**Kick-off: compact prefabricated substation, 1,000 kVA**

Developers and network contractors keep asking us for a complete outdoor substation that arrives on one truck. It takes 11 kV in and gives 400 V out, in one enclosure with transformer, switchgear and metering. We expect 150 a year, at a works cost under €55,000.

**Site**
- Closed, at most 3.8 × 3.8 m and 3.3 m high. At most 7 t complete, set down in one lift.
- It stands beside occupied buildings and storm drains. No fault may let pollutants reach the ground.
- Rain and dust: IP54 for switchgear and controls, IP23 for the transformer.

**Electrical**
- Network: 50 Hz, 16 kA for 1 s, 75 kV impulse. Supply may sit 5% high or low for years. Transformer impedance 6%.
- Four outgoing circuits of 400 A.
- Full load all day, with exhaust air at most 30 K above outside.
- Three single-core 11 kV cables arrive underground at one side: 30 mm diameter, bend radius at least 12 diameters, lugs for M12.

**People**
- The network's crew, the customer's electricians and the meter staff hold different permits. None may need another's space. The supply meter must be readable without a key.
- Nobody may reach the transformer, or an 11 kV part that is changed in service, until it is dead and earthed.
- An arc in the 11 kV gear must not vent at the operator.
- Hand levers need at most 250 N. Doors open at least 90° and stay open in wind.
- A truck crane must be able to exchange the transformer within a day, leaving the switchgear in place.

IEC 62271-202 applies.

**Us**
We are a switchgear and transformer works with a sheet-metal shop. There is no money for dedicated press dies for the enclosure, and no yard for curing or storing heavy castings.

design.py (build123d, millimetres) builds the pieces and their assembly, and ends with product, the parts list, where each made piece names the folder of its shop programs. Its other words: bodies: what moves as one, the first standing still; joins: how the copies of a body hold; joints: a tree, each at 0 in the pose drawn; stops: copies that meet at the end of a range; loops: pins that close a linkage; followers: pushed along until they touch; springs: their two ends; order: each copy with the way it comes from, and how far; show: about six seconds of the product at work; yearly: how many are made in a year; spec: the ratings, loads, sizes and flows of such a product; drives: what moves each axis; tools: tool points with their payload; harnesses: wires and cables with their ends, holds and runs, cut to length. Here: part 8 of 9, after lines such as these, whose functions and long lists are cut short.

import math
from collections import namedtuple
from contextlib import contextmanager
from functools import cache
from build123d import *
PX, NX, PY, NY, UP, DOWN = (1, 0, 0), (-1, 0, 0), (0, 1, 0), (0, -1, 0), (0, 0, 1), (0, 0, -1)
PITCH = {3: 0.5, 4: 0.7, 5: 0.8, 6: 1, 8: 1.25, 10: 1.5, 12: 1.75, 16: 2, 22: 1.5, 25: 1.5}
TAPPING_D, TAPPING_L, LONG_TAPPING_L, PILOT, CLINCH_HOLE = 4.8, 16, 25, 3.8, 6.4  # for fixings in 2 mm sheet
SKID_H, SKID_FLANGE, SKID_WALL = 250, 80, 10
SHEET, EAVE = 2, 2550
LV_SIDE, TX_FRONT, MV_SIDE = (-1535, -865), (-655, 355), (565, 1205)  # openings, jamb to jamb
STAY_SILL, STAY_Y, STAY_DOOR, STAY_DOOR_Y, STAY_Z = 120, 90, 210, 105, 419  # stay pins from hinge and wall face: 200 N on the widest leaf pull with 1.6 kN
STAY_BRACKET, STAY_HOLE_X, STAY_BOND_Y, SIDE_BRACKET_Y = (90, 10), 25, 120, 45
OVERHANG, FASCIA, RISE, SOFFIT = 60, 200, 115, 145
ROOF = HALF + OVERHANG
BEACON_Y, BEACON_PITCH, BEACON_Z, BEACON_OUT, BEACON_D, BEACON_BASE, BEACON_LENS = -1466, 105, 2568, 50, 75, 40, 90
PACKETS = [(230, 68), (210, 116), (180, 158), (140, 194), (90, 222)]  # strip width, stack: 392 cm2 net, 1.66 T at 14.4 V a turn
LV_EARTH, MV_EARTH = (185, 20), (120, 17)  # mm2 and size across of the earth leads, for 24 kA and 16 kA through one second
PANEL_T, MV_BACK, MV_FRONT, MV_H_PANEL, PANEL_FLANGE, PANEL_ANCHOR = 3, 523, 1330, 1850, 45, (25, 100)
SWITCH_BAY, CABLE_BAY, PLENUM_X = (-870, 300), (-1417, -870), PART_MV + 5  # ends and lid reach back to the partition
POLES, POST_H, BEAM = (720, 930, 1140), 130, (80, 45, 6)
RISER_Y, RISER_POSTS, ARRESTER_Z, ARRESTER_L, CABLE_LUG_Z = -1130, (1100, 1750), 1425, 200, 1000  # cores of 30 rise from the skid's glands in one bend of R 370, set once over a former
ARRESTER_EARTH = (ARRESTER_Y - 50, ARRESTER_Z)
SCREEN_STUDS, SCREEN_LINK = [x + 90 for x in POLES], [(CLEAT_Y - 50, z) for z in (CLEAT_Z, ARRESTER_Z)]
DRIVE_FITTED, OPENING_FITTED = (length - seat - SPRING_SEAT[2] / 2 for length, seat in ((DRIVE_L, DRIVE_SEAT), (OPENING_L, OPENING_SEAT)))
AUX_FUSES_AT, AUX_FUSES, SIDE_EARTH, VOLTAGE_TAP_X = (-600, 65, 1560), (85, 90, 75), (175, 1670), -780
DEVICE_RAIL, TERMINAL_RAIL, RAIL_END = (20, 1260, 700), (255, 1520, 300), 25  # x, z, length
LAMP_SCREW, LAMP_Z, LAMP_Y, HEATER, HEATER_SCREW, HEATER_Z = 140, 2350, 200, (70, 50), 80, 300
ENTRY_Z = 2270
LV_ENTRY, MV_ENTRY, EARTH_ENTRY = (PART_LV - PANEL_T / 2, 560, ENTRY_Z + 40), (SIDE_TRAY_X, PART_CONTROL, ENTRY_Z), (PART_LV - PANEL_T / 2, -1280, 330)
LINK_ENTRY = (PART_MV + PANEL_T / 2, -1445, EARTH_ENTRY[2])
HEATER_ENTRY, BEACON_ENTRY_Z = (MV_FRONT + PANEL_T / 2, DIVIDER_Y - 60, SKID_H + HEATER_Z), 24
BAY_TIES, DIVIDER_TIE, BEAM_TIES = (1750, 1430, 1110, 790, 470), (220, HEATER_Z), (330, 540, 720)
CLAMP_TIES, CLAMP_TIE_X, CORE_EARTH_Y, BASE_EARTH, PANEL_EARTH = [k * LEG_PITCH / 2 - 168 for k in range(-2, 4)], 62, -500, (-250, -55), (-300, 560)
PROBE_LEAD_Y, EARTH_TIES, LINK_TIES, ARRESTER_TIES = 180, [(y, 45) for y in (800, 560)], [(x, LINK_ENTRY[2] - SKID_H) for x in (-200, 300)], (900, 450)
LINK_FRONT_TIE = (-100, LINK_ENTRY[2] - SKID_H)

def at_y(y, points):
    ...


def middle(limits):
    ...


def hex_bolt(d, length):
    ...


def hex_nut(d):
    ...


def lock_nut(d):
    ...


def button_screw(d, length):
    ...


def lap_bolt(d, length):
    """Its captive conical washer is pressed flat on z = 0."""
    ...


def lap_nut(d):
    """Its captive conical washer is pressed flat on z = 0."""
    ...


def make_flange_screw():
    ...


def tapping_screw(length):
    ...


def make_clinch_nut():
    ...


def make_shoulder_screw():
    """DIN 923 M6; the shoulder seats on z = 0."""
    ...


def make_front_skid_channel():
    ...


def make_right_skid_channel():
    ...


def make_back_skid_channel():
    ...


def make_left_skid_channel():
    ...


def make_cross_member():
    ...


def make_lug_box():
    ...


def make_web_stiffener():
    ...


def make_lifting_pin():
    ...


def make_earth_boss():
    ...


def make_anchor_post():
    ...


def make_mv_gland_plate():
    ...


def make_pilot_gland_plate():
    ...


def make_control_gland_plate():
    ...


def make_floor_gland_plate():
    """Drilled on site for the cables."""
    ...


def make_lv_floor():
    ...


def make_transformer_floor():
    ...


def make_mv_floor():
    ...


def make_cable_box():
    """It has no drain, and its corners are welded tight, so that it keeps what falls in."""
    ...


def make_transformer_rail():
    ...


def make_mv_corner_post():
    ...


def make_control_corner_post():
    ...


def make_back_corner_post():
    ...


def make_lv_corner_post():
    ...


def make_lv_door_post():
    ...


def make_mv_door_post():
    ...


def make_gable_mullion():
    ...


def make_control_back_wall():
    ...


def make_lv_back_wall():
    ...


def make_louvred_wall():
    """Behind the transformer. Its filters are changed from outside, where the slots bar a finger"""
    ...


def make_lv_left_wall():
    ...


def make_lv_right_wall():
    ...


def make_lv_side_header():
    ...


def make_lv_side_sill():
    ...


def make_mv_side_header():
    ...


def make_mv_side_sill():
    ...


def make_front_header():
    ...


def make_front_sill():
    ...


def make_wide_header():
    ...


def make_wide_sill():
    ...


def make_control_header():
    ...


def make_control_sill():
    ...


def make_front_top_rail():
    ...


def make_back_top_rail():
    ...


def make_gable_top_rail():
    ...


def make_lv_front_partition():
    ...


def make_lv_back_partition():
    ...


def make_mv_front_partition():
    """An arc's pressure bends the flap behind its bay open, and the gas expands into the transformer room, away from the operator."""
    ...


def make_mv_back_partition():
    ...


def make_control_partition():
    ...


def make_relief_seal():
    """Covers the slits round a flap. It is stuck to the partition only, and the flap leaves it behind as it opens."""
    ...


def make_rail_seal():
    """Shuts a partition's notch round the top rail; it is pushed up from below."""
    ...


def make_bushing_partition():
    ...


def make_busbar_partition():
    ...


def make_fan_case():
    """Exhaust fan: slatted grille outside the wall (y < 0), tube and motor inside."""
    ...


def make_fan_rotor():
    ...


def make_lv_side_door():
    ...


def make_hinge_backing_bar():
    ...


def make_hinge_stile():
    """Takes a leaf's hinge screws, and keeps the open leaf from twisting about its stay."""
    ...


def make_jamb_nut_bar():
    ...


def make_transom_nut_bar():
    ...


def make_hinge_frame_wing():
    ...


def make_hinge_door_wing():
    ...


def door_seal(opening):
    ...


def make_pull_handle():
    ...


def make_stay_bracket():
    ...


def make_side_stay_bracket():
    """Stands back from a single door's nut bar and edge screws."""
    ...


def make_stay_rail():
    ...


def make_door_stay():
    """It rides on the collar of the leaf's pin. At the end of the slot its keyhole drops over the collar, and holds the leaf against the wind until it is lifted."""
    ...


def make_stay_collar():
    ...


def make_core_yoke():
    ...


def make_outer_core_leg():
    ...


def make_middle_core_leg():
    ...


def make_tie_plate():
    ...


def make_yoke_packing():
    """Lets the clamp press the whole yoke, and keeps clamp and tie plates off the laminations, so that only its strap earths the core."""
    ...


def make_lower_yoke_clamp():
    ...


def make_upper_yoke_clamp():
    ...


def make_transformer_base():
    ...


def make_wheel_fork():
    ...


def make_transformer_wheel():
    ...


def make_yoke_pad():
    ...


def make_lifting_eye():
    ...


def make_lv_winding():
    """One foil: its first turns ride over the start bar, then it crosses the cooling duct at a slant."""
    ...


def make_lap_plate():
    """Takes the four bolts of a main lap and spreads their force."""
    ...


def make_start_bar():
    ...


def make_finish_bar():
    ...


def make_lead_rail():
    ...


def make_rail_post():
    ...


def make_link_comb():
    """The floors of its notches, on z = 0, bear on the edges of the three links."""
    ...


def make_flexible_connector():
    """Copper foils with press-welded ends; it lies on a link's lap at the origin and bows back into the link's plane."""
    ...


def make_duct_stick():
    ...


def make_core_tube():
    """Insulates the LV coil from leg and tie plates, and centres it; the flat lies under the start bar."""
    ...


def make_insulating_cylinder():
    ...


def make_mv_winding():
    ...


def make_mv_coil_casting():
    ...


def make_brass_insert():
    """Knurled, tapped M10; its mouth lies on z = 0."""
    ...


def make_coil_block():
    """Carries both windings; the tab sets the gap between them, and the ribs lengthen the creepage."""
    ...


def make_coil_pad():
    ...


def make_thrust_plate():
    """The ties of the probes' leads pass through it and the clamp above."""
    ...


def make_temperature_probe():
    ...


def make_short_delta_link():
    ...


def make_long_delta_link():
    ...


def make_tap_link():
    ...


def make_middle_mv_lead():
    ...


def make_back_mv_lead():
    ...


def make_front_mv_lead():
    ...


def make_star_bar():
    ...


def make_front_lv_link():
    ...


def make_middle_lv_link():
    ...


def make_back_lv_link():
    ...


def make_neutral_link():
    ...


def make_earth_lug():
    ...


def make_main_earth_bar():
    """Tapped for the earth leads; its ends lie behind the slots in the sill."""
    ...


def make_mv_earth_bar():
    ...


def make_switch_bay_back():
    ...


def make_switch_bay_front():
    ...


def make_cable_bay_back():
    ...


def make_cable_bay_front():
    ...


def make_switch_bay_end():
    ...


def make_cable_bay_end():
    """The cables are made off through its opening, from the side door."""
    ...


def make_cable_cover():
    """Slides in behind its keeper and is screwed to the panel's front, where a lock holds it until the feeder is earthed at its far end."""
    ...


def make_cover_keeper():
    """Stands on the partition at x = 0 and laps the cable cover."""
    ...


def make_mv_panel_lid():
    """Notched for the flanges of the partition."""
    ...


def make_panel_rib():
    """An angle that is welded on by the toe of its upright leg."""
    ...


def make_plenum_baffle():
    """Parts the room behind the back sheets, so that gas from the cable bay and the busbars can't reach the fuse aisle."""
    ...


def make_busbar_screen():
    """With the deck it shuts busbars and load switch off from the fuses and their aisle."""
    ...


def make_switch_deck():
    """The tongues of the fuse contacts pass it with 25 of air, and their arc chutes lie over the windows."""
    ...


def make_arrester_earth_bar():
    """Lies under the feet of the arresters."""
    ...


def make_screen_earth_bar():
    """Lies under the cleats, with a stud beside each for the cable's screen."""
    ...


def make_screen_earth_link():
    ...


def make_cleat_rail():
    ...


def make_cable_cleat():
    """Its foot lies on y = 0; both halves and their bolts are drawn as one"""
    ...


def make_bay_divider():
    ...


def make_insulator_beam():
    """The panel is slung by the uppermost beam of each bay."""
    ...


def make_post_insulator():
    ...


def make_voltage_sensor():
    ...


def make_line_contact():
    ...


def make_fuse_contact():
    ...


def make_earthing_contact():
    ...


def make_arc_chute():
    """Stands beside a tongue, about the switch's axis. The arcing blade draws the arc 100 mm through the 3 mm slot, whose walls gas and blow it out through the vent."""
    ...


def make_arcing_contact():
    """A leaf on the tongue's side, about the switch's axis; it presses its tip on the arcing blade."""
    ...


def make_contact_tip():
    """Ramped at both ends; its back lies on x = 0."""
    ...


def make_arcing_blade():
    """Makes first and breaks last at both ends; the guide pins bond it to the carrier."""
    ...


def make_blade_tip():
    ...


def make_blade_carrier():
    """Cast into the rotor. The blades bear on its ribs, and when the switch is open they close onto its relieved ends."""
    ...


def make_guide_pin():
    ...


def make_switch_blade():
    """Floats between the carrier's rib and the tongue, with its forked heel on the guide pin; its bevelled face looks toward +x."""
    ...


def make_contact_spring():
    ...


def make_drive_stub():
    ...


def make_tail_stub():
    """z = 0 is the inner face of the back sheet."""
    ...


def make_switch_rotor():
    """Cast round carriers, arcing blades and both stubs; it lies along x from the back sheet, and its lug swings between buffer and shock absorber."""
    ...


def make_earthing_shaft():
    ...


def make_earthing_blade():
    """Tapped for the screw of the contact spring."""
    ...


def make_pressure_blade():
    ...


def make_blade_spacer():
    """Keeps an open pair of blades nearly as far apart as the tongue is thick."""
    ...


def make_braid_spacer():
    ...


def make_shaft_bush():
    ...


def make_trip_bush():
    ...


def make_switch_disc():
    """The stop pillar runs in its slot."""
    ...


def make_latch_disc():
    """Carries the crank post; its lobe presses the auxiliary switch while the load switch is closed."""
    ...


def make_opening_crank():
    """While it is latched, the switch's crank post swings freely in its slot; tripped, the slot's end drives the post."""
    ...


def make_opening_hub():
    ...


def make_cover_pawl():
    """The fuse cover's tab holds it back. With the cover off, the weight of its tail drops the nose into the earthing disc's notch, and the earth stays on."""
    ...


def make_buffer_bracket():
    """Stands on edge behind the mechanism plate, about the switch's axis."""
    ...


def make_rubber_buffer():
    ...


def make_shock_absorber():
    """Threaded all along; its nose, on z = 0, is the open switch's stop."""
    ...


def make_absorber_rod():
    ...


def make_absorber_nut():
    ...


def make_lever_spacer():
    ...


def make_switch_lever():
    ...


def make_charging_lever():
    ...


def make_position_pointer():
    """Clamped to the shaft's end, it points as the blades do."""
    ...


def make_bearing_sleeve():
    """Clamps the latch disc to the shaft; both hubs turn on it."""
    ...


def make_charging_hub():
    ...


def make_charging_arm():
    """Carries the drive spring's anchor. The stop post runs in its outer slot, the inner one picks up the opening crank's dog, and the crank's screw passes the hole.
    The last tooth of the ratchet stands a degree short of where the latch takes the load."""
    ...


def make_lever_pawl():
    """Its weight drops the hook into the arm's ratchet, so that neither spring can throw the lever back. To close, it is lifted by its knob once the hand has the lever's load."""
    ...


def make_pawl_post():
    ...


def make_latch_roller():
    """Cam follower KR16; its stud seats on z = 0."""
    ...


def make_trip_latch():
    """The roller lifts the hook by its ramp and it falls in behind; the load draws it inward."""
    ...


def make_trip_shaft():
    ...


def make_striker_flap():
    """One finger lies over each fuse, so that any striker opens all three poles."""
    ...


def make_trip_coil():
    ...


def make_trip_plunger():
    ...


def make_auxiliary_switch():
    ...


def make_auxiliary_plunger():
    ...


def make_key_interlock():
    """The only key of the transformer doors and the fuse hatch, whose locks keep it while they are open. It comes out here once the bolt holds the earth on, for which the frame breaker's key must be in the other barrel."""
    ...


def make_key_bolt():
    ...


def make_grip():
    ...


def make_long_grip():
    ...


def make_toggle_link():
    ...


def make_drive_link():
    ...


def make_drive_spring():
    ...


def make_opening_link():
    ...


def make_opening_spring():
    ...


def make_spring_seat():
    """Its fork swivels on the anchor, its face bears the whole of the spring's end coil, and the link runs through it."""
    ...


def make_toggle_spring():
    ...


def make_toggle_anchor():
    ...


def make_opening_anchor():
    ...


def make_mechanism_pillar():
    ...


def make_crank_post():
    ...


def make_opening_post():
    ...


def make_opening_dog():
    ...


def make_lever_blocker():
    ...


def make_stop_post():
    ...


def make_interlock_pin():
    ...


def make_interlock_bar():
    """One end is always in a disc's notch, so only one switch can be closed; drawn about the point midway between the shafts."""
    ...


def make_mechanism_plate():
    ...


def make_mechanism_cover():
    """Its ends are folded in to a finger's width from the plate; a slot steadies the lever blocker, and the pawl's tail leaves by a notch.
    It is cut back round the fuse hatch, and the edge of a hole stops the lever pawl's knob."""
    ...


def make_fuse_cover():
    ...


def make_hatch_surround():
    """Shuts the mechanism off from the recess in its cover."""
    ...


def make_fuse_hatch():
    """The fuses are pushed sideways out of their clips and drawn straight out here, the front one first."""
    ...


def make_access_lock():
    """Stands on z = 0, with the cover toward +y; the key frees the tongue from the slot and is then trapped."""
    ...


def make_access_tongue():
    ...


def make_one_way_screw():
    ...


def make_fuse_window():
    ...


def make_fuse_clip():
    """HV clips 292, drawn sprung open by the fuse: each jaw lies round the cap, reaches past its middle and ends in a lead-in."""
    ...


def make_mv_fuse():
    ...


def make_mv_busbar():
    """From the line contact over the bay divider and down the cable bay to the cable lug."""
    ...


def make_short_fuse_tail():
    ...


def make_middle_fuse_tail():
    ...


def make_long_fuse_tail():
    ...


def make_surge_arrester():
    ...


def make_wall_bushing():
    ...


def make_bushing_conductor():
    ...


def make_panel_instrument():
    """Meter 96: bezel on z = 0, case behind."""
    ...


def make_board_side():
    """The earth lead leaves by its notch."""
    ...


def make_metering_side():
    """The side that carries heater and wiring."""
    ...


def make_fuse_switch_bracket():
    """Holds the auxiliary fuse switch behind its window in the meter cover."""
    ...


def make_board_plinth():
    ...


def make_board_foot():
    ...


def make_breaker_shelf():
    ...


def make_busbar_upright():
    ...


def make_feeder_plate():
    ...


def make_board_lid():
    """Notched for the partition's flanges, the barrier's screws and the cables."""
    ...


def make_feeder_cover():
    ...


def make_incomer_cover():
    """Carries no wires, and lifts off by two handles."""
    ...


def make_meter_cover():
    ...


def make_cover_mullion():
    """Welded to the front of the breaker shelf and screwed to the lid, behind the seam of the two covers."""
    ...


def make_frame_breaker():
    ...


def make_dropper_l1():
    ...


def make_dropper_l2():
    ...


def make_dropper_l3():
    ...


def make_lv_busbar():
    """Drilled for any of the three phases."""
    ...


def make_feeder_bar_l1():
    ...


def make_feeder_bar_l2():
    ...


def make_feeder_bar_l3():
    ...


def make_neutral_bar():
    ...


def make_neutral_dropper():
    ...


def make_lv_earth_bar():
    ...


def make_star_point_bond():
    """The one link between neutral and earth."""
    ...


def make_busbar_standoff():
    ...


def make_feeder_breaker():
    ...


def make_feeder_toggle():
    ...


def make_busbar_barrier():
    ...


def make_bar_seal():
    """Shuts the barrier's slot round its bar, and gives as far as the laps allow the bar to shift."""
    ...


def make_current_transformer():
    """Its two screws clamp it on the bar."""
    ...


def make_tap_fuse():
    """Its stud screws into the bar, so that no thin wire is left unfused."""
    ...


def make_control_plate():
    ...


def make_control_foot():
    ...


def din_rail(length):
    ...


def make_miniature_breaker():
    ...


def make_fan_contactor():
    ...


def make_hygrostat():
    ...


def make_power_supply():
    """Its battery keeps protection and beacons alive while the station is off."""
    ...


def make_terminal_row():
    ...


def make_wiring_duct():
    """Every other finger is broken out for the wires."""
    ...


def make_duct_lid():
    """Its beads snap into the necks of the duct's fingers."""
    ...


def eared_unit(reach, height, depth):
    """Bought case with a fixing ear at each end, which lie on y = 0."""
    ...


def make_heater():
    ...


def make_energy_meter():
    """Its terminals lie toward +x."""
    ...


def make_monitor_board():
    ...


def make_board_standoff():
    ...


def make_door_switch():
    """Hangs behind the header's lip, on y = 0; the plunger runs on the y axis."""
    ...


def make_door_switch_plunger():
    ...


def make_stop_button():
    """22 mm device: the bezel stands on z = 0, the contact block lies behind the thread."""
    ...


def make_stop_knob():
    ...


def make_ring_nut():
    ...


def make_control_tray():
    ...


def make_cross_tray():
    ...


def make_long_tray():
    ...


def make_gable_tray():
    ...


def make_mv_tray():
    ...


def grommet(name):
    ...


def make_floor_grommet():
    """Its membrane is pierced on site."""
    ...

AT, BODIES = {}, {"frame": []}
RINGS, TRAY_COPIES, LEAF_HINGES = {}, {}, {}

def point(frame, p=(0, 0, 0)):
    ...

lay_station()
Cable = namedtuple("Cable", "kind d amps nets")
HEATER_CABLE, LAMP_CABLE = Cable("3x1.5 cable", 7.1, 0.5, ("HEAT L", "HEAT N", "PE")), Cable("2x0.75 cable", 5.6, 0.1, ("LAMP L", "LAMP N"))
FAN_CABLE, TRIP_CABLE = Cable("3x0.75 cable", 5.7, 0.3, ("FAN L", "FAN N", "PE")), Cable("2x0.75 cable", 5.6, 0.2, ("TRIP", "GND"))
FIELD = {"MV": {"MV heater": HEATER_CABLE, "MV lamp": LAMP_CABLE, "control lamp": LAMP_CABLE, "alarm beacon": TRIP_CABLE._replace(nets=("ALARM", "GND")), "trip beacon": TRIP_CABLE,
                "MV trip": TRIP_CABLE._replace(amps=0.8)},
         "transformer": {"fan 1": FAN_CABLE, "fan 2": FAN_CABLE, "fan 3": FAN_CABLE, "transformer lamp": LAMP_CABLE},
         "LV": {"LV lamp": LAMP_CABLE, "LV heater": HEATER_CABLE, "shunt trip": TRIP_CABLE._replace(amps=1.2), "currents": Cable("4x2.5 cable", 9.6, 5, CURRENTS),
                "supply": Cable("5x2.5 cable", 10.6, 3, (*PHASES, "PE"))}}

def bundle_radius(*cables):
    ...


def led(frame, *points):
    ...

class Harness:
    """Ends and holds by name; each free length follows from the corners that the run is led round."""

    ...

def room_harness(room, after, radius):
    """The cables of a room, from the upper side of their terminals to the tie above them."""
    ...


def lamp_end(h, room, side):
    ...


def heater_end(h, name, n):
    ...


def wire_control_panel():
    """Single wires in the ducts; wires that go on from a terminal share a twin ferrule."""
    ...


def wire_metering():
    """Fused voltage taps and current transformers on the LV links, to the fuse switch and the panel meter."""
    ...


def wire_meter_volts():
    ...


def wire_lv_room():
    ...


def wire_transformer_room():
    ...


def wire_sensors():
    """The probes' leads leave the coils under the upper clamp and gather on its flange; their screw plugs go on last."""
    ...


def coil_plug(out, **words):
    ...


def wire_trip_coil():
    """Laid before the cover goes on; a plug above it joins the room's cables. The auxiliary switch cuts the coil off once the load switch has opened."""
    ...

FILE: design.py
def wire_mv_room():
    h, cables = room_harness("MV", "Beacon lens-2", 50), FIELD["MV"]
    beacons, entry = (TRIP_CABLE, TRIP_CABLE), Pos(*MV_ENTRY)
    gable = h.tray_ties("gable", 0, (1, 2, 3), *cables.values())
    ties = h.tray_ties("MV", 0, [1], HEATER_CABLE, TRIP_CABLE, *beacons) + h.tray_ties("MV", 0, (2, 3, 4), HEATER_CABLE, *beacons) + h.tray_ties("MV", 0, (5, 6, 7), *beacons)
    start, first, near, far, ahead = h.spots["plate top"], h.spots[gable[0]], h.spots[gable[-1]], h.spots[ties[0]], Vector(0, -35, 0)
    h.run("plate top", (start.X + 20, start.Y, ENTRY_Z), (near.X, first.Y + 160, ENTRY_Z), first - ahead, *gable, near + ahead, point(entry, -ahead),
          h.fork("entry", entry, (0, -8, 0), PY), point(entry, ahead), far - ahead, *ties, radius=120, cover="ties")
    h.run(gable[-1], near + ahead + ahead, h.spots[lamp_end(h, "control", -1)] + Vector(150, 0, 0), "control lamp")
    h.run("entry", point(entry, (0, -60, 0)), h.spots[lamp_end(h, "MV", 1)] + Vector(60, 0, 0), "MV lamp", radius=35)

    plug = h.spots[h.add_end("MV trip", TRIP_CABLE.nets, coil_plug(PY, mates="Trip coil lead.plug"))]
    h.run(ties[0], far + ahead, (far.X - 20, far.Y - 80, ENTRY_Z), (plug.X + 80, far.Y - 80, ENTRY_Z), plug + Vector(30, 60, 80), plug + Vector(0, 60, 0), "MV trip", radius=40)
    r, hole = bundle_radius(HEATER_CABLE), Pos(*HEATER_ENTRY)
    drops = [h.tie(f"bay {k + 1}", "Cable bay front-1", (PANEL_T + r, HEATER_ENTRY[1] - middle(CABLE_BAY), z), UP) for k, z in enumerate(BAY_TIES)]
    leave, top, inside = h.spots[ties[3]], h.spots[drops[0]], h.spots[h.tie("divider", "Bay divider-1", (DIVIDER_TIE[0], -r, DIVIDER_TIE[1]), PX)]
    h.run(ties[3], leave + ahead, (leave.X, top.Y, ENTRY_Z), (top.X + 8, top.Y, ENTRY_Z), *drops,
          h.spots[drops[-1]] - Vector(0, 0, 30), *led(hole, (60, 0, 70), (60, 0, 0), (-60, 0, 0)), inside + Vector(40, 0, 0), "divider", heater_end(h, "MV heater", 1), radius=40)

    last = h.spots[ties[-1]]
    eave = Pos(ROOF - SOFFIT - 45, BEACON_Y, BEACON_Z + BEACON_ENTRY_Z)
    h.run(ties[-1], (last.X, BEACON_Y, last.Z), (last.X, BEACON_Y, last.Z + 90), point(eave, (0, 0, -160)), h.fork("eave", eave, (0, 0, -90), UP))
    for n, name in enumerate(("alarm beacon", "trip beacon"), 1):
        end = h.spots[h.end(name, cables[name].nets, f"Beacon base-{n}", "screw", (0, (BEACON_D - 3) / 2, BEACON_ENTRY_Z), PY, UP, 3.5)]
        h.run("eave", point(eave), end - Vector(70, 0, 0), name, radius=35)


def wire_live_indicator():
    h, lead = Harness("Live indicator leads", "Live indicator-1", 22), Cable("coax", 2.8, 0.001, ())
    beam = f"Insulator beam-{3 + len(RISER_POSTS)}"
    ties = [h.tie(f"beam {n}", beam, (x, BEAM[1] - 6, -BEAM[0] / 2 - bundle_radius(*[lead] * n)), PX) for n, x in enumerate(BEAM_TIES, 1)]
    h.run(*ties)
    last = h.spots[ties[-1]]
    for n, tie in enumerate(ties, 1):
        foot, lane = h.spots[h.end(f"sensor {n}", (), f"Voltage sensor-{n}", "lead", (0, -35, 5), NY)], h.spots[tie]
        h.run(f"sensor {n}", foot - Vector(0, 0, 35), (foot.X + 45, lane.Y - 10, lane.Z - 25), lane - Vector(25, 0, 0), tie)
        socket = h.spots[h.end(f"L{n}", (), "Live indicator-1", "SMA", (25 * (n - 2), 0, -60), DOWN)]
        h.run(ties[-1], last + Vector(35, 0, 0), last + Vector(35, 0, -50), (socket.X - 65, socket.Y, last.Z - 50), socket - Vector(65, 0, 0), f"L{n}")
        h.cables.append({"kind": lead.kind, "d": lead.d, "from": f"sensor {n}", "to": f"L{n}", "amps": lead.amps})


def off(ring, *moves):
    return [Vector(RINGS[ring]["at"]) + Vector(move) for move in moves]


def bond(name, size, start, corners, end, after):
    """An earth lead between two ring lugs."""
    h = Harness(name, after, 10 + 7 * math.sqrt(size))
    h.run(h.ring(start), *corners, h.ring(end))
    h.wire(size, 0, start, end)


def wire_lv_earths():
    size, r, hole = LV_EARTH[0], LV_EARTH[1] / 2 + 0.3, Pos(*EARTH_ENTRY)
    base, bar, board = (Vector(RINGS[ring]["at"]) for ring in ("base", "bar from base", "PE bar"))
    bond("Transformer earth", size, "base", [base + Vector(0, -140, r), (base.X, base.Y - 320, SKID_H + r), (bar.X, bar.Y + 330, SKID_H + r), *off("bar from base", (0, 160, 150), (0, -r, 150))],
         "bar from base", "@transformer")
    h = Harness("LV board earth", "Earth grommet-1", 70)
    ties = [h.tie(f"wall {k + 1}", "LV front partition-1", (-SHEET / 2 - r, y, z), PY) for k, (y, z) in enumerate(EARTH_TIES)]
    first, last = (h.spots[tie] for tie in ties)
    h.run(h.ring("PE bar"), *off("PE bar", (r, 0, 110), (150, 0, 110)), (first.X, board.Y, first.Z), *ties, last - Vector(0, 50, 0), *led(hole, (-120, 110, -20), (-120, 0, 0), (80, 0, 0)),
          *off("bar from board", (-130, 80, 170), (0, -r, 170)), h.ring("bar from board"))
    h.wire(size, 0, "PE bar", "bar from board")


def wire_mv_earths():
    size, r, hole = MV_EARTH[0], MV_EARTH[1] / 2, Pos(*LINK_ENTRY)
    bond("MV panel earth", size, "panel outside", off("panel outside", (r, 0, -120)) + off("bar from panel", (-r, 0, 120)), "bar from panel", "@MV panel")
    bond("Earthing switch braid", size, "blade", off("blade", (r, -190, 0)) + off("panel inside", (-r, 0, 120)), "panel inside", f"Lap nut M10-{len(SCREEN_STUDS) + 1}")
    h = Harness("Arrester earth", "@MV panel", 80)
    ties = [h.tie(f"bay {k + 1}", "Cable bay front-1", (PANEL_T + r, ARRESTER_EARTH[0] - middle(CABLE_BAY), z), UP) for k, z in enumerate(ARRESTER_TIES)]
    h.run(h.ring("arresters"), *ties, h.spots[ties[-1]] - Vector(0, 0, 220), *off("bar from arresters", (-r, 0, 130)), h.ring("bar from arresters"))
    h.wire(size, 0, "arresters", "bar from arresters")
    h = Harness("Link of the earth bars", "Earth grommet-2", 70)
    ties = [h.tie(f"bay {k + 1}", "Cable bay end-1", p, PX) for k, p in enumerate(at_y(-r, LINK_TIES))]
    front = h.tie("bay front", "Cable bay front-1", (PANEL_T + r, *LINK_FRONT_TIE), PY)
    first, last, ahead = (h.spots[tie] for tie in (*ties, front))
    h.run(h.ring("bar from MV bar"), *off("bar from MV bar", (0, r, 110), (170, 20, 110)), *led(hole, (-90, 0, 0), (60, 0, 0)), first - Vector(60, 0, 0), *ties,
          last + Vector(160, 0, 0), ahead - Vector(0, 40, 0), front, ahead + Vector(0, 70, 0), *off("MV bar", (-r, 0, 130)), h.ring("MV bar"))
    h.wire(size, 0, "bar from MV bar", "MV bar")


def wire_earths():
    h = Harness("Core earth strap", RINGS["core"]["on"], 20)
    tab = h.spots[h.end("yoke", ("PE",), "Core yoke-2", "weld", (0, -CORE_EARTH_Y, -PACKETS[0][0] / 2), DOWN)]
    h.run("yoke", tab + Vector(0, 0, 45), *off("core", (-90, 0, 35), (-45, 0, 4)), h.ring("core"))
    h.wire(16, 0, "yoke", "core")
    wire_lv_earths()
    wire_mv_earths()
    for door, (axis, s) in LEAF_HINGES.items():
        corners = led(axis, (-s * STAY_SILL, STAY_BOND_Y + 44, STAY_Z + 3), (-s * STAY_SILL, STAY_BOND_Y + 44, STAY_Z + 130), (-s * STAY_SILL, 27, STAY_Z + 145))
        bond(f"{door} bond", 6, f"{door} sill", corners, door, BODIES[door][-1])


def wire_station():
    wire_control_panel()
    wire_metering()
    wire_meter_volts()
    wire_lv_room()
    wire_transformer_room()
    wire_sensors()
    wire_trip_coil()
    wire_mv_room()
    wire_live_indicator()
    wire_earths()


wire_station()


# ======================================================================== product
def made(material, finish, *names, **words):
    return {name: {"folder": name.lower().replace(" ", "_"), "material": material, "finish": finish, **words} for name in names}


def bought(what, material, finish, grams, threads=None):
    return {"bought": what, "material": material, "finish": finish, "grams": grams, **({"threads": threads} if threads else {})}


def threads(d, points, along, depth, male=False):
    return [{"male": male, "d": d, "pitch": PITCH[d], "from": list(p), "to": list(Vector(*p) + Vector(along) * depth)} for p in points]


S235, S355, DC01, STAINLESS, COPPER, EPOXY = "mild steel S235", "structural steel S355", "steel DC01", "stainless steel 304", "copper ETP", "cast epoxy"
GREY, BLACK, SLATE, BLUE, RESIN, ZINC, STEEL = "#b4b5b3 paint", "#121314 paint", "#41464d paint", "#23448c paint", "#9c2a1c plastic", "zinc steel", "stainless steel"
HINGE, PADDLE_LOCK = "stainless cabinet hinge 130 x 48", "key-retaining paddle handle lock 110 x 88, its key free only when locked"
PLUNGER_SWITCH, SOLENOID = "door limit switch 24 V 2 A with sprung plunger", "push solenoid 24 V 20 W, stroke 10 mm, with return spring"
AUXILIARY_SWITCH, KEY_INTERLOCK = "auxiliary limit switch 24 V 2 A with sprung plunger, one make contact", "trapped-key bolt interlock, throw 10 mm, that frees the key of the transformer doors only while it holds the frame breaker's"
EMERGENCY_STOP = "latching emergency stop push button 22 mm, 24 V 2 A, two break contacts"
ABSORBER = "hydraulic shock absorber M25 x 1.5, stroke 25 mm, 68 J, with stop collar, side-load guide and 15 N return spring"
ACCESS_LOCKS = {name: f"trapped-key access lock with tongue, key held while the tongue is out, keyed to {what}"
                for name, what in (("Hatch", "the earthing switch"), ("Cable", "the earthing switch at the feeder's far end"))}
LAP_BOLTS = {f"Lap bolt M{d}x{length}": (d, length) for d, lengths in ((6, (25,)), (10, (20, 25, 30, 35)), (12, (20, 30, 35))) for length in lengths}
FAN, BEACON, FEEDER = "snap-in exhaust fan 260 mm, 500 m3/h through its grille, with external-rotor motor 230 V 65 W", "LED warning beacon 24 V 3 W", "moulded-case circuit breaker 3-pole 400 V 400 A 36 kA"

if __name__ == "__main__":
    assembly = Compound(children=[
        AT["Front skid channel"][0] * make_front_skid_channel(),  # Front skid channel-1
        AT["Right skid channel"][0] * make_right_skid_channel(),  # Right skid channel-1
        AT["Back skid channel"][0] * make_back_skid_channel(),  # Back skid channel-1
        AT["Left skid channel"][0] * make_left_skid_channel(),  # Left skid channel-1
        *[at * make_cross_member() for at in AT["Cross member"]],  # Cross member
        *[at * make_lug_box() for at in AT["Lug box"]],  # Lug box
        *[at * make_lifting_pin() for at in AT["Lifting pin"]],  # Lifting pin
        *[at * make_web_stiffener() for at in AT["Web stiffener"]],  # Web stiffener
        *[at * make_earth_boss() for at in AT["Earth boss"]],  # Earth boss
        AT["LV floor"][0] * make_lv_floor(),  # LV floor-1
        AT["Transformer floor"][0] * make_transformer_floor(),  # Transformer floor-1
        AT["MV floor"][0] * make_mv_floor(),  # MV floor-1
        AT["Cable box"][0] * make_cable_box(),  # Cable box-1
        *[at * make_anchor_post() for at in AT["Anchor post"]],  # Anchor post
        *[at * make_transformer_rail() for at in AT["Transformer rail"]],  # Transformer rail
        *[at * make_earth_lug() for at in AT["Earth lug"]],  # Earth lug
        AT["MV corner post"][0] * make_mv_corner_post(),  # MV corner post-1
        AT["Control corner post"][0] * make_control_corner_post(),  # Control corner post-1
        AT["Back corner post"][0] * make_back_corner_post(),  # Back corner post-1
        AT["LV corner post"][0] * make_lv_corner_post(),  # LV corner post-1
        AT["LV door post"][0] * make_lv_door_post(),  # LV door post-1
        AT["MV door post"][0] * make_mv_door_post(),  # MV door post-1
        AT["Gable mullion"][0] * make_gable_mullion(),  # Gable mullion-1
        AT["Control back wall"][0] * make_control_back_wall(),  # Control back wall-1
        AT["LV back wall"][0] * make_lv_back_wall(),  # LV back wall-1
        AT["Louvred wall"][0] * make_louvred_wall(),  # Louvred wall-1

        AT["LV left wall"][0] * make_lv_left_wall(),  # LV left wall-1
        AT["LV right wall"][0] * make_lv_right_wall(),  # LV right wall-1
        *[at * make_hinge_backing_bar() for at in AT["Hinge backing bar"]],  # Hinge backing bar
        AT["LV side sill"][0] * make_lv_side_sill(),  # LV side sill-1
        AT["LV side header"][0] * make_lv_side_header(),  # LV side header-1
        *[at * make_jamb_nut_bar() for at in AT["Jamb nut bar"]],  # Jamb nut bar
        *[at * make_transom_nut_bar() for at in AT["Transom nut bar"]],  # Transom nut bar
        *[at * make_side_stay_bracket() for at in AT["Side stay bracket"]],  # Side stay bracket
        AT["Front sill"][0] * make_front_sill(),  # Front sill-1
        AT["Front header"][0] * make_front_header(),  # Front header-1
        *[at * make_stay_bracket() for at in AT["Stay bracket"]],  # Stay bracket
        AT["MV side sill"][0] * make_mv_side_sill(),  # MV side sill-1
        AT["MV side header"][0] * make_mv_side_header(),  # MV side header-1
        *[at * make_wide_sill() for at in AT["Wide sill"]],  # Wide sill
        *[at * make_wide_header() for at in AT["Wide header"]],  # Wide header
        AT["Control sill"][0] * make_control_sill(),  # Control sill-1
        AT["Control header"][0] * make_control_header(),  # Control header-1
        AT["Busbar partition"][0] * make_busbar_partition(),  # Busbar partition-1
        AT["LV front partition"][0] * make_lv_front_partition(),  # LV front partition-1
        AT["LV back partition"][0] * make_lv_back_partition(),  # LV back partition-1
        AT["Bushing partition"][0] * make_bushing_partition(),  # Bushing partition-1
        AT["MV front partition"][0] * make_mv_front_partition(),  # MV front partition-1
        AT["MV back partition"][0] * make_mv_back_partition(),  # MV back partition-1
        AT["Control partition"][0] * make_control_partition(),  # Control partition-1
        AT["Cover keeper"][0] * make_cover_keeper(),  # Cover keeper-1
        AT["Control tray"][0] * make_control_tray(),  # Control tray-1
        *[at * make_cross_tray() for at in AT["Cross tray"]],  # Cross tray
        AT["Long tray"][0] * make_long_tray(),  # Long tray-1
        AT["Gable tray"][0] * make_gable_tray(),  # Gable tray-1
        AT["MV tray"][0] * make_mv_tray(),  # MV tray-1
        AT["Front top rail"][0] * make_front_top_rail(),  # Front top rail-1
        AT["Back top rail"][0] * make_back_top_rail(),  # Back top rail-1
        *[at * make_gable_top_rail() for at in AT["Gable top rail"]],  # Gable top rail
        *[at * make_relief_seal() for at in AT["Relief seal"]],  # Relief seal
        *[at * make_rail_seal() for at in AT["Rail seal"]],  # Rail seal
        AT["Main earth bar"][0] * make_main_earth_bar(),  # Main earth bar-1
        *[at * hex_bolt(10, 20) for at in AT["Bolt M10x20"]],  # Bolt M10x20
        *[at * hex_bolt(10, 25) for at in AT["Bolt M10x25"]],  # Bolt M10x25
        *[at * hex_bolt(10, 35) for at in AT["Bolt M10x35"]],  # Bolt M10x35
        *[at * hex_bolt(10, 40) for at in AT["Bolt M10x40"]],  # Bolt M10x40
        *[at * hex_bolt(10, 45) for at in AT["Bolt M10x45"]],  # Bolt M10x45
        *[at * hex_bolt(10, 150) for at in AT["Bolt M10x150"]],  # Bolt M10x150
        AT["MV earth bar"][0] * make_mv_earth_bar(),  # MV earth bar-1
        AT["MV gland plate"][0] * make_mv_gland_plate(),  # MV gland plate-1
        *[at * button_screw(6, 12) for at in AT["Screw M6x12"]],  # Screw M6x12
        *[at * button_screw(6, 25) for at in AT["Screw M6x25"]],  # Screw M6x25
        AT["Pilot gland plate"][0] * make_pilot_gland_plate(),  # Pilot gland plate-1
        AT["Control gland plate"][0] * make_control_gland_plate(),  # Control gland plate-1
        AT["Floor gland plate"][0] * make_floor_gland_plate(),  # Floor gland plate-1
        AT["Switch bay back"][0] * make_switch_bay_back(),  # Switch bay back-1
        AT["Cable bay back"][0] * make_cable_bay_back(),  # Cable bay back-1
        AT["Switch bay front"][0] * make_switch_bay_front(),  # Switch bay front-1
        AT["Cable bay front"][0] * make_cable_bay_front(),  # Cable bay front-1
        AT["Bay divider"][0] * make_bay_divider(),  # Bay divider-1
        *[at * make_insulator_beam() for at in AT["Insulator beam"]],  # Insulator beam
        AT["Busbar screen"][0] * make_busbar_screen(),  # Busbar screen-1
        AT["Switch bay end"][0] * make_switch_bay_end(),  # Switch bay end-1
        AT["Cable bay end"][0] * make_cable_bay_end(),  # Cable bay end-1
        *[at * make_heater() for at in AT["Heater"]],  # Heater
        *[at * tapping_screw(TAPPING_L) for at in AT["Tapping screw"]],  # Tapping screw
        *[at * make_brass_insert() for at in AT["Brass insert"]],  # Brass insert
        *[at * make_post_insulator() for at in AT["Post insulator"]],  # Post insulator
        *[at * make_voltage_sensor() for at in AT["Voltage sensor"]],  # Voltage sensor
        AT["Arrester earth bar"][0] * make_arrester_earth_bar(),  # Arrester earth bar-1
        *[at * make_surge_arrester() for at in AT["Surge arrester"]],  # Surge arrester
        *[at * lap_bolt(10, 30) for at in AT["Lap bolt M10x30"]],  # Lap bolt M10x30
        AT["Lap bolt M10x35"][0] * lap_bolt(10, 35),  # Lap bolt M10x35-1
        *[at * lap_nut(10) for at in AT["Lap nut M10"]],  # Lap nut M10
        *[at * hex_nut(10) for at in AT["Nut M10"]],  # Nut M10
        AT["Switch deck"][0] * make_switch_deck(),  # Switch deck-1
        *[at * make_trip_bush() for at in AT["Trip bush"]],  # Trip bush
        *[at * make_shaft_bush() for at in AT["Shaft bush"]],  # Shaft bush
        *[at * button_screw(6, 16) for at in AT["Patch screw M6x16"]],  # Patch screw M6x16
        *[at * make_switch_blade() for at in AT["Switch blade"]],  # Switch blade
        AT["Tail stub"][0] * make_tail_stub(),  # Tail stub-1
        AT["Drive stub"][0] * make_drive_stub(),  # Drive stub-1
        AT["Switch rotor"][0] * make_switch_rotor(),  # Switch rotor-1
        *[at * button_screw(6, 40) for at in AT["Screw M6x40"]],  # Screw M6x40
        *[at * make_contact_spring() for at in AT["Contact spring"]],  # Contact spring
        *[at * lock_nut(6) for at in AT["Lock nut M6"]],  # Lock nut M6
        AT["Earthing shaft"][0] * make_earthing_shaft(),  # Earthing shaft-1
        *[at * make_earthing_blade() for at in AT["Earthing blade"]],  # Earthing blade
        *[at * make_pressure_blade() for at in AT["Pressure blade"]],  # Pressure blade
        *[at * make_blade_spacer() for at in AT["Blade spacer"]],  # Blade spacer
        *[at * button_screw(6, 35) for at in AT["Patch screw M6x35"]],  # Patch screw M6x35
        *[at * button_screw(8, 10) for at in AT["Screw M8x10"]],  # Screw M8x10
        *[at * make_line_contact() for at in AT["Line contact"]],  # Line contact
        *[at * make_arc_chute() for at in AT["Arc chute"]],  # Arc chute
        *[at * make_arcing_contact() for at in AT["Arcing contact"]],  # Arcing contact
        *[at * make_contact_tip() for at in AT["Contact tip"]],  # Contact tip
        *[at * make_arcing_blade() for at in AT["Arcing blade"]],  # Arcing blade
        *[at * make_blade_tip() for at in AT["Blade tip"]],  # Blade tip
        *[at * make_blade_carrier() for at in AT["Blade carrier"]],  # Blade carrier
        *[at * make_guide_pin() for at in AT["Guide pin"]],  # Guide pin
        *[at * make_fuse_contact() for at in AT["Fuse contact"]],  # Fuse contact
        *[at * make_earthing_contact() for at in AT["Earthing contact"]],  # Earthing contact
        *[at * make_mv_busbar() for at in AT["MV busbar"]],  # MV busbar
        *[at * lap_bolt(10, 25) for at in AT["Lap bolt M10x25"]],  # Lap bolt M10x25
        *[at * make_fuse_clip() for at in AT["Fuse clip"]],  # Fuse clip
        *[at * make_mv_fuse() for at in AT["MV fuse"]],  # MV fuse
        AT["Trip shaft"][0] * make_trip_shaft(),  # Trip shaft-1
        AT["Striker flap"][0] * make_striker_flap(),  # Striker flap-1
        *[at * make_flange_screw() for at in AT["Flange screw"]],  # Flange screw
        AT["Mechanism plate"][0] * make_mechanism_plate(),  # Mechanism plate-1
        *[at * make_mechanism_pillar() for at in AT["Mechanism pillar"]],  # Mechanism pillar
        AT["Stop post"][0] * make_stop_post(),  # Stop post-1
        *[at * make_toggle_anchor() for at in AT["Toggle anchor"]],  # Toggle anchor
        AT["Opening anchor"][0] * make_opening_anchor(),  # Opening anchor-1
        AT["Buffer bracket"][0] * make_buffer_bracket(),  # Buffer bracket-1
        AT["Rubber buffer"][0] * make_rubber_buffer(),  # Rubber buffer-1
        AT["Shock absorber"][0] * make_shock_absorber(),  # Shock absorber-1
        AT["Absorber rod"][0] * make_absorber_rod(),  # Absorber rod-1
        *[at * make_absorber_nut() for at in AT["Absorber nut"]],  # Absorber nut
        AT["Lever pawl"][0] * make_lever_pawl(),  # Lever pawl-1
        AT["Pawl post"][0] * make_pawl_post(),  # Pawl post-1
        AT["Switch disc"][0] * make_switch_disc(),  # Switch disc-1
        AT["Toggle link"][0] * make_toggle_link(),  # Toggle link-1
        AT["Toggle spring"][0] * make_toggle_spring(),  # Toggle spring-1
        *[at * make_shoulder_screw() for at in AT["Shoulder screw"]],  # Shoulder screw
        AT["Lever spacer"][0] * make_lever_spacer(),  # Lever spacer-1
        AT["Interlock bar"][0] * make_interlock_bar(),  # Interlock bar-1
        AT["Lever blocker"][0] * make_lever_blocker(),  # Lever blocker-1
        AT["Cover pawl"][0] * make_cover_pawl(),  # Cover pawl-1
        AT["Key interlock"][0] * make_key_interlock(),  # Key interlock-1
        AT["Key bolt"][0] * make_key_bolt(),  # Key bolt-1
        *[at * button_screw(4, 8) for at in AT["Screw M4x8"]],  # Screw M4x8
        AT["Latch disc"][0] * make_latch_disc(),  # Latch disc-1
        AT["Crank post"][0] * make_crank_post(),  # Crank post-1
        AT["Trip latch"][0] * make_trip_latch(),  # Trip latch-1
        AT["Trip coil"][0] * make_trip_coil(),  # Trip coil-1
        AT["Trip plunger"][0] * make_trip_plunger(),  # Trip plunger-1
        AT["Auxiliary switch"][0] * make_auxiliary_switch(),  # Auxiliary switch-1
        AT["Auxiliary plunger"][0] * make_auxiliary_plunger(),  # Auxiliary plunger-1
        AT["Bearing sleeve"][0] * make_bearing_sleeve(),  # Bearing sleeve-1
        AT["Opening hub"][0] * make_opening_hub(),  # Opening hub-1
        AT["Opening crank"][0] * make_opening_crank(),  # Opening crank-1
        AT["Opening post"][0] * make_opening_post(),  # Opening post-1
        AT["Opening dog"][0] * make_opening_dog(),  # Opening dog-1
        AT["Latch roller"][0] * make_latch_roller(),  # Latch roller-1
        *[at * hex_nut(6) for at in AT["Nut M6"]],  # Nut M6
        AT["Opening link"][0] * make_opening_link(),  # Opening link-1
        AT["Opening spring"][0] * make_opening_spring(),  # Opening spring-1
        *[at * make_spring_seat() for at in AT["Spring seat"]],  # Spring seat
        AT["Charging hub"][0] * make_charging_hub(),  # Charging hub-1
        AT["Charging arm"][0] * make_charging_arm(),  # Charging arm-1
        AT["Drive link"][0] * make_drive_link(),  # Drive link-1
        AT["Drive spring"][0] * make_drive_spring(),  # Drive spring-1
        AT["Mechanism cover"][0] * make_mechanism_cover(),  # Mechanism cover-1
        AT["Long grip"][0] * make_long_grip(),  # Long grip-1
        AT["Live indicator"][0] * make_panel_instrument(),  # Live indicator-1
        AT["Heater grommet"][0] * grommet("Heater grommet"),  # Heater grommet-1
        *[at * hex_bolt(8, 20) for at in AT["Bolt M8x20"]],  # Bolt M8x20
        *[at * make_bushing_conductor() for at in AT["Bushing conductor"]],  # Bushing conductor
        *[at * make_wall_bushing() for at in AT["Wall bushing"]],  # Wall bushing
        *[at * lap_bolt(6, 25) for at in AT["Lap bolt M6x25"]],  # Lap bolt M6x25
        AT["Short fuse tail"][0] * make_short_fuse_tail(),  # Short fuse tail-1
        AT["Middle fuse tail"][0] * make_middle_fuse_tail(),  # Middle fuse tail-1
        AT["Long fuse tail"][0] * make_long_fuse_tail(),  # Long fuse tail-1
        AT["MV panel lid"][0] * make_mv_panel_lid(),  # MV panel lid-1
        AT["Fuse cover"][0] * make_fuse_cover(),  # Fuse cover-1
        AT["Fuse hatch"][0] * make_fuse_hatch(),  # Fuse hatch-1
        AT["Hatch surround"][0] * make_hatch_surround(),  # Hatch surround-1
        AT["Hatch lock"][0] * make_access_lock(),  # Hatch lock-1
        AT["Hatch tongue"][0] * make_access_tongue(),  # Hatch tongue-1
        AT["Cable lock"][0] * make_access_lock(),  # Cable lock-1
        AT["Cable tongue"][0] * make_access_tongue(),  # Cable tongue-1
        *[at * make_one_way_screw() for at in AT["One-way screw M5x10"]],  # One-way screw M5x10
        *[at * make_panel_rib() for at in AT["Panel rib"]],  # Panel rib
        AT["Plenum baffle"][0] * make_plenum_baffle(),  # Plenum baffle-1
        AT["Cleat rail"][0] * make_cleat_rail(),  # Cleat rail-1
        *[at * make_cable_cleat() for at in AT["Cable cleat"]],  # Cable cleat
        AT["Screen earth bar"][0] * make_screen_earth_bar(),  # Screen earth bar-1
        AT["Screen earth link"][0] * make_screen_earth_link(),  # Screen earth link-1
        AT["Braid spacer"][0] * make_braid_spacer(),  # Braid spacer-1
        AT["Fuse window"][0] * make_fuse_window(),  # Fuse window-1
        AT["Cable cover"][0] * make_cable_cover(),  # Cable cover-1
        AT["Charging lever"][0] * make_charging_lever(),  # Charging lever-1
        AT["Switch lever"][0] * make_switch_lever(),  # Switch lever-1
        AT["Interlock pin"][0] * make_interlock_pin(),  # Interlock pin-1
        *[at * make_position_pointer() for at in AT["Position pointer"]],  # Position pointer
        *[at * lap_bolt(10, 20) for at in AT["Lap bolt M10x20"]],  # Lap bolt M10x20
        *[at * make_grip() for at in AT["Grip"]],  # Grip
        *[at * make_transformer_base() for at in AT["Transformer base"]],  # Transformer base
        *[at * make_wheel_fork() for at in AT["Wheel fork"]],  # Wheel fork
        *[at * make_transformer_wheel() for at in AT["Transformer wheel"]],  # Transformer wheel
        *[at * hex_bolt(16, 75) for at in AT["Bolt M16x75"]],  # Bolt M16x75
        *[at * lock_nut(16) for at in AT["Lock nut M16"]],  # Lock nut M16
        *[at * make_yoke_pad() for at in AT["Yoke pad"]],  # Yoke pad
        *[at * make_core_yoke() for at in AT["Core yoke"]],  # Core yoke
        *[at * make_outer_core_leg() for at in AT["Outer core leg"]],  # Outer core leg
        AT["Middle core leg"][0] * make_middle_core_leg(),  # Middle core leg-1
        *[at * make_yoke_packing() for at in AT["Yoke packing"]],  # Yoke packing
        *[at * make_tie_plate() for at in AT["Tie plate"]],  # Tie plate
        *[at * make_lower_yoke_clamp() for at in AT["Lower yoke clamp"]],  # Lower yoke clamp
        *[at * lap_bolt(12, 20) for at in AT["Lap bolt M12x20"]],  # Lap bolt M12x20
        *[at * hex_bolt(16, 280) for at in AT["Bolt M16x280"]],  # Bolt M16x280
        *[at * hex_nut(16) for at in AT["Nut M16"]],  # Nut M16
        *[at * hex_bolt(16, 35) for at in AT["Bolt M16x35"]],  # Bolt M16x35
        *[at * make_coil_pad() for at in AT["Coil pad"]],  # Coil pad
        *[at * make_coil_block() for at in AT["Coil block"]],  # Coil block
        *[at * make_mv_winding() for at in AT["MV winding"]],  # MV winding
        *[at * make_mv_coil_casting() for at in AT["MV coil casting"]],  # MV coil casting
        *[at * make_insulating_cylinder() for at in AT["Insulating cylinder"]],  # Insulating cylinder
        *[at * make_start_bar() for at in AT["Start bar"]],  # Start bar
        *[at * make_lv_winding() for at in AT["LV winding"]],  # LV winding
        *[at * make_duct_stick() for at in AT["Duct stick"]],  # Duct stick
        *[at * make_core_tube() for at in AT["Core tube"]],  # Core tube
        AT["Lead rail"][0] * make_lead_rail(),  # Lead rail-1
        *[at * make_rail_post() for at in AT["Rail post"]],  # Rail post
        *[at * make_link_comb() for at in AT["Link comb"]],  # Link comb
        *[at * make_flexible_connector() for at in AT["Flexible connector"]],  # Flexible connector
        *[at * make_finish_bar() for at in AT["Finish bar"]],  # Finish bar
        *[at * make_temperature_probe() for at in AT["Temperature probe"]],  # Temperature probe
        *[at * make_thrust_plate() for at in AT["Thrust plate"]],  # Thrust plate
        *[at * make_upper_yoke_clamp() for at in AT["Upper yoke clamp"]],  # Upper yoke clamp
        *[at * make_lifting_eye() for at in AT["Lifting eye"]],  # Lifting eye
        *[at * hex_bolt(12, 25) for at in AT["Patch bolt M12x25"]],  # Patch bolt M12x25
        *[at * make_tap_link() for at in AT["Tap link"]],  # Tap link
        *[at * make_short_delta_link() for at in AT["Short delta link"]],  # Short delta link
        AT["Long delta link"][0] * make_long_delta_link(),  # Long delta link-1
        AT["Star bar"][0] * make_star_bar(),  # Star bar-1
        *[at * make_lap_plate() for at in AT["Lap plate"]],  # Lap plate
        *[at * lap_bolt(12, 35) for at in AT["Lap bolt M12x35"]],  # Lap bolt M12x35
        AT["Metering side"][0] * make_metering_side(),  # Metering side-1
        AT["Board side"][0] * make_board_side(),  # Board side-1
        *[at * make_board_foot() for at in AT["Board foot"]],  # Board foot
        *[at * make_busbar_upright() for at in AT["Busbar upright"]],  # Busbar upright
        AT["Feeder plate"][0] * make_feeder_plate(),  # Feeder plate-1
        AT["Breaker shelf"][0] * make_breaker_shelf(),  # Breaker shelf-1
        AT["Board plinth"][0] * make_board_plinth(),  # Board plinth-1
        AT["Fuse switch bracket"][0] * make_fuse_switch_bracket(),  # Fuse switch bracket-1
        AT["Auxiliary fuse switch"][0] * eared_unit(*AUX_FUSES),  # Auxiliary fuse switch-1
        *[at * make_clinch_nut() for at in AT["Clinch nut"]],  # Clinch nut
        *[at * button_screw(5, 12) for at in AT["Screw M5x12"]],  # Screw M5x12
        *[at * make_busbar_standoff() for at in AT["Busbar standoff"]],  # Busbar standoff
        *[at * make_lv_busbar() for at in AT["LV busbar"]],  # LV busbar
        AT["Neutral bar"][0] * make_neutral_bar(),  # Neutral bar-1
        AT["LV earth bar"][0] * make_lv_earth_bar(),  # LV earth bar-1
        AT["Star point bond"][0] * make_star_point_bond(),  # Star point bond-1
        AT["Dropper L1"][0] * make_dropper_l1(),  # Dropper L1-1
        AT["Dropper L2"][0] * make_dropper_l2(),  # Dropper L2-1
        AT["Dropper L3"][0] * make_dropper_l3(),  # Dropper L3-1
        *[at * make_feeder_breaker() for at in AT["Feeder breaker"]],  # Feeder breaker
        *[at * make_feeder_toggle() for at in AT["Feeder toggle"]],  # Feeder toggle
        *[at * button_screw(5, 40) for at in AT["Screw M5x40"]],  # Screw M5x40
        *[at * make_feeder_bar_l1() for at in AT["Feeder bar L1"]],  # Feeder bar L1
        *[at * make_feeder_bar_l2() for at in AT["Feeder bar L2"]],  # Feeder bar L2
        *[at * make_feeder_bar_l3() for at in AT["Feeder bar L3"]],  # Feeder bar L3
        AT["Back MV lead"][0] * make_back_mv_lead(),  # Back MV lead-1
        AT["Middle MV lead"][0] * make_middle_mv_lead(),  # Middle MV lead-1
        AT["Front MV lead"][0] * make_front_mv_lead(),  # Front MV lead-1
        AT["Back LV link"][0] * make_back_lv_link(),  # Back LV link-1
        AT["Front LV link"][0] * make_front_lv_link(),  # Front LV link-1
        AT["Middle LV link"][0] * make_middle_lv_link(),  # Middle LV link-1
        AT["Neutral link"][0] * make_neutral_link(),  # Neutral link-1
        AT["Busbar barrier"][0] * make_busbar_barrier(),  # Busbar barrier-1
        *[at * make_bar_seal() for at in AT["Bar seal"]],  # Bar seal
        *[at * make_current_transformer() for at in AT["Current transformer"]],  # Current transformer
        *[at * make_tap_fuse() for at in AT["Tap fuse"]],  # Tap fuse
        AT["Neutral dropper"][0] * make_neutral_dropper(),  # Neutral dropper-1
        AT["Frame breaker"][0] * make_frame_breaker(),  # Frame breaker-1
        *[at * lap_bolt(12, 30) for at in AT["Lap bolt M12x30"]],  # Lap bolt M12x30
        AT["Feeder cover"][0] * make_feeder_cover(),  # Feeder cover-1
        AT["Incomer cover"][0] * make_incomer_cover(),  # Incomer cover-1
        AT["Meter cover"][0] * make_meter_cover(),  # Meter cover-1
        AT["Cover mullion"][0] * make_cover_mullion(),  # Cover mullion-1
        AT["Panel meter"][0] * make_panel_instrument(),  # Panel meter-1
        AT["Control plate"][0] * make_control_plate(),  # Control plate-1
        AT["Control foot"][0] * make_control_foot(),  # Control foot-1
        *[at * make_board_standoff() for at in AT["Board standoff"]],  # Board standoff
        AT["Monitor board"][0] * make_monitor_board(),  # Monitor board-1
        *[at * button_screw(3, 6) for at in AT["Screw M3x6"]],  # Screw M3x6
        AT["DIN rail"][0] * din_rail(DEVICE_RAIL[2]),  # DIN rail-1
        AT["Terminal rail"][0] * din_rail(TERMINAL_RAIL[2]),  # Terminal rail-1
        *[at * make_wiring_duct() for at in AT["Wiring duct"]],  # Wiring duct
        AT["Energy meter"][0] * make_energy_meter(),  # Energy meter-1
        AT["Stop button"][0] * make_stop_button(),  # Stop button-1
        AT["Stop knob"][0] * make_stop_knob(),  # Stop knob-1
        AT["Ring nut"][0] * make_ring_nut(),  # Ring nut-1
        AT["Power supply"][0] * make_power_supply(),  # Power supply-1
        AT["Hygrostat"][0] * make_hygrostat(),  # Hygrostat-1
        AT["Fan contactor"][0] * make_fan_contactor(),  # Fan contactor-1
        *[at * make_miniature_breaker() for at in AT["Miniature breaker"]],  # Miniature breaker
        AT["Main switch"][0] * make_miniature_breaker(),  # Main switch-1
        AT["Terminal row"][0] * make_terminal_row(),  # Terminal row-1
        *[at * make_duct_lid() for at in AT["Duct lid"]],  # Duct lid
        *[at * eared_unit(LAMP_SCREW, 60, 45) for at in AT["Room lamp"]],  # Room lamp
        *[at * grommet("Trunk grommet") for at in AT["Trunk grommet"]],  # Trunk grommet
        AT["Floor grommet"][0] * make_floor_grommet(),  # Floor grommet-1
        *[at * grommet("Earth grommet") for at in AT["Earth grommet"]],  # Earth grommet
        AT["Board lid"][0] * make_board_lid(),  # Board lid-1
        *[at * make_fan_case() for at in AT["Fan case"]],  # Fan case
        *[at * make_fan_rotor() for at in AT["Fan rotor"]],  # Fan rotor
        AT["Door switch"][0] * make_door_switch(),  # Door switch-1
        AT["Door switch plunger"][0] * make_door_switch_plunger(),  # Door switch plunger-1
        AT["LV side seal"][0] * door_seal(LV_SIDE),  # LV side seal-1
        *[at * make_door_stay() for at in AT["Door stay"]],  # Door stay
        *[at * make_stay_collar() for at in AT["Stay collar"]],  # Stay collar
        AT["LV side door"][0] * make_lv_side_door(),  # LV side door-1
        *[at * make_hinge_stile() for at in AT["Hinge stile"]],  # Hinge stile
        *[at * make_stay_rail() for at in AT["Stay rail"]],  # Stay rail
        *[at * make_pull_handle() for at in AT["Pull handle"]],  # Pull handle
        *[at * make_hinge_frame_wing() for at in AT["Hinge frame wing"]],  # Hinge frame wing
        *[at * make_hinge_door_wing() for at in AT["Hinge door wing"]],  # Hinge door wing
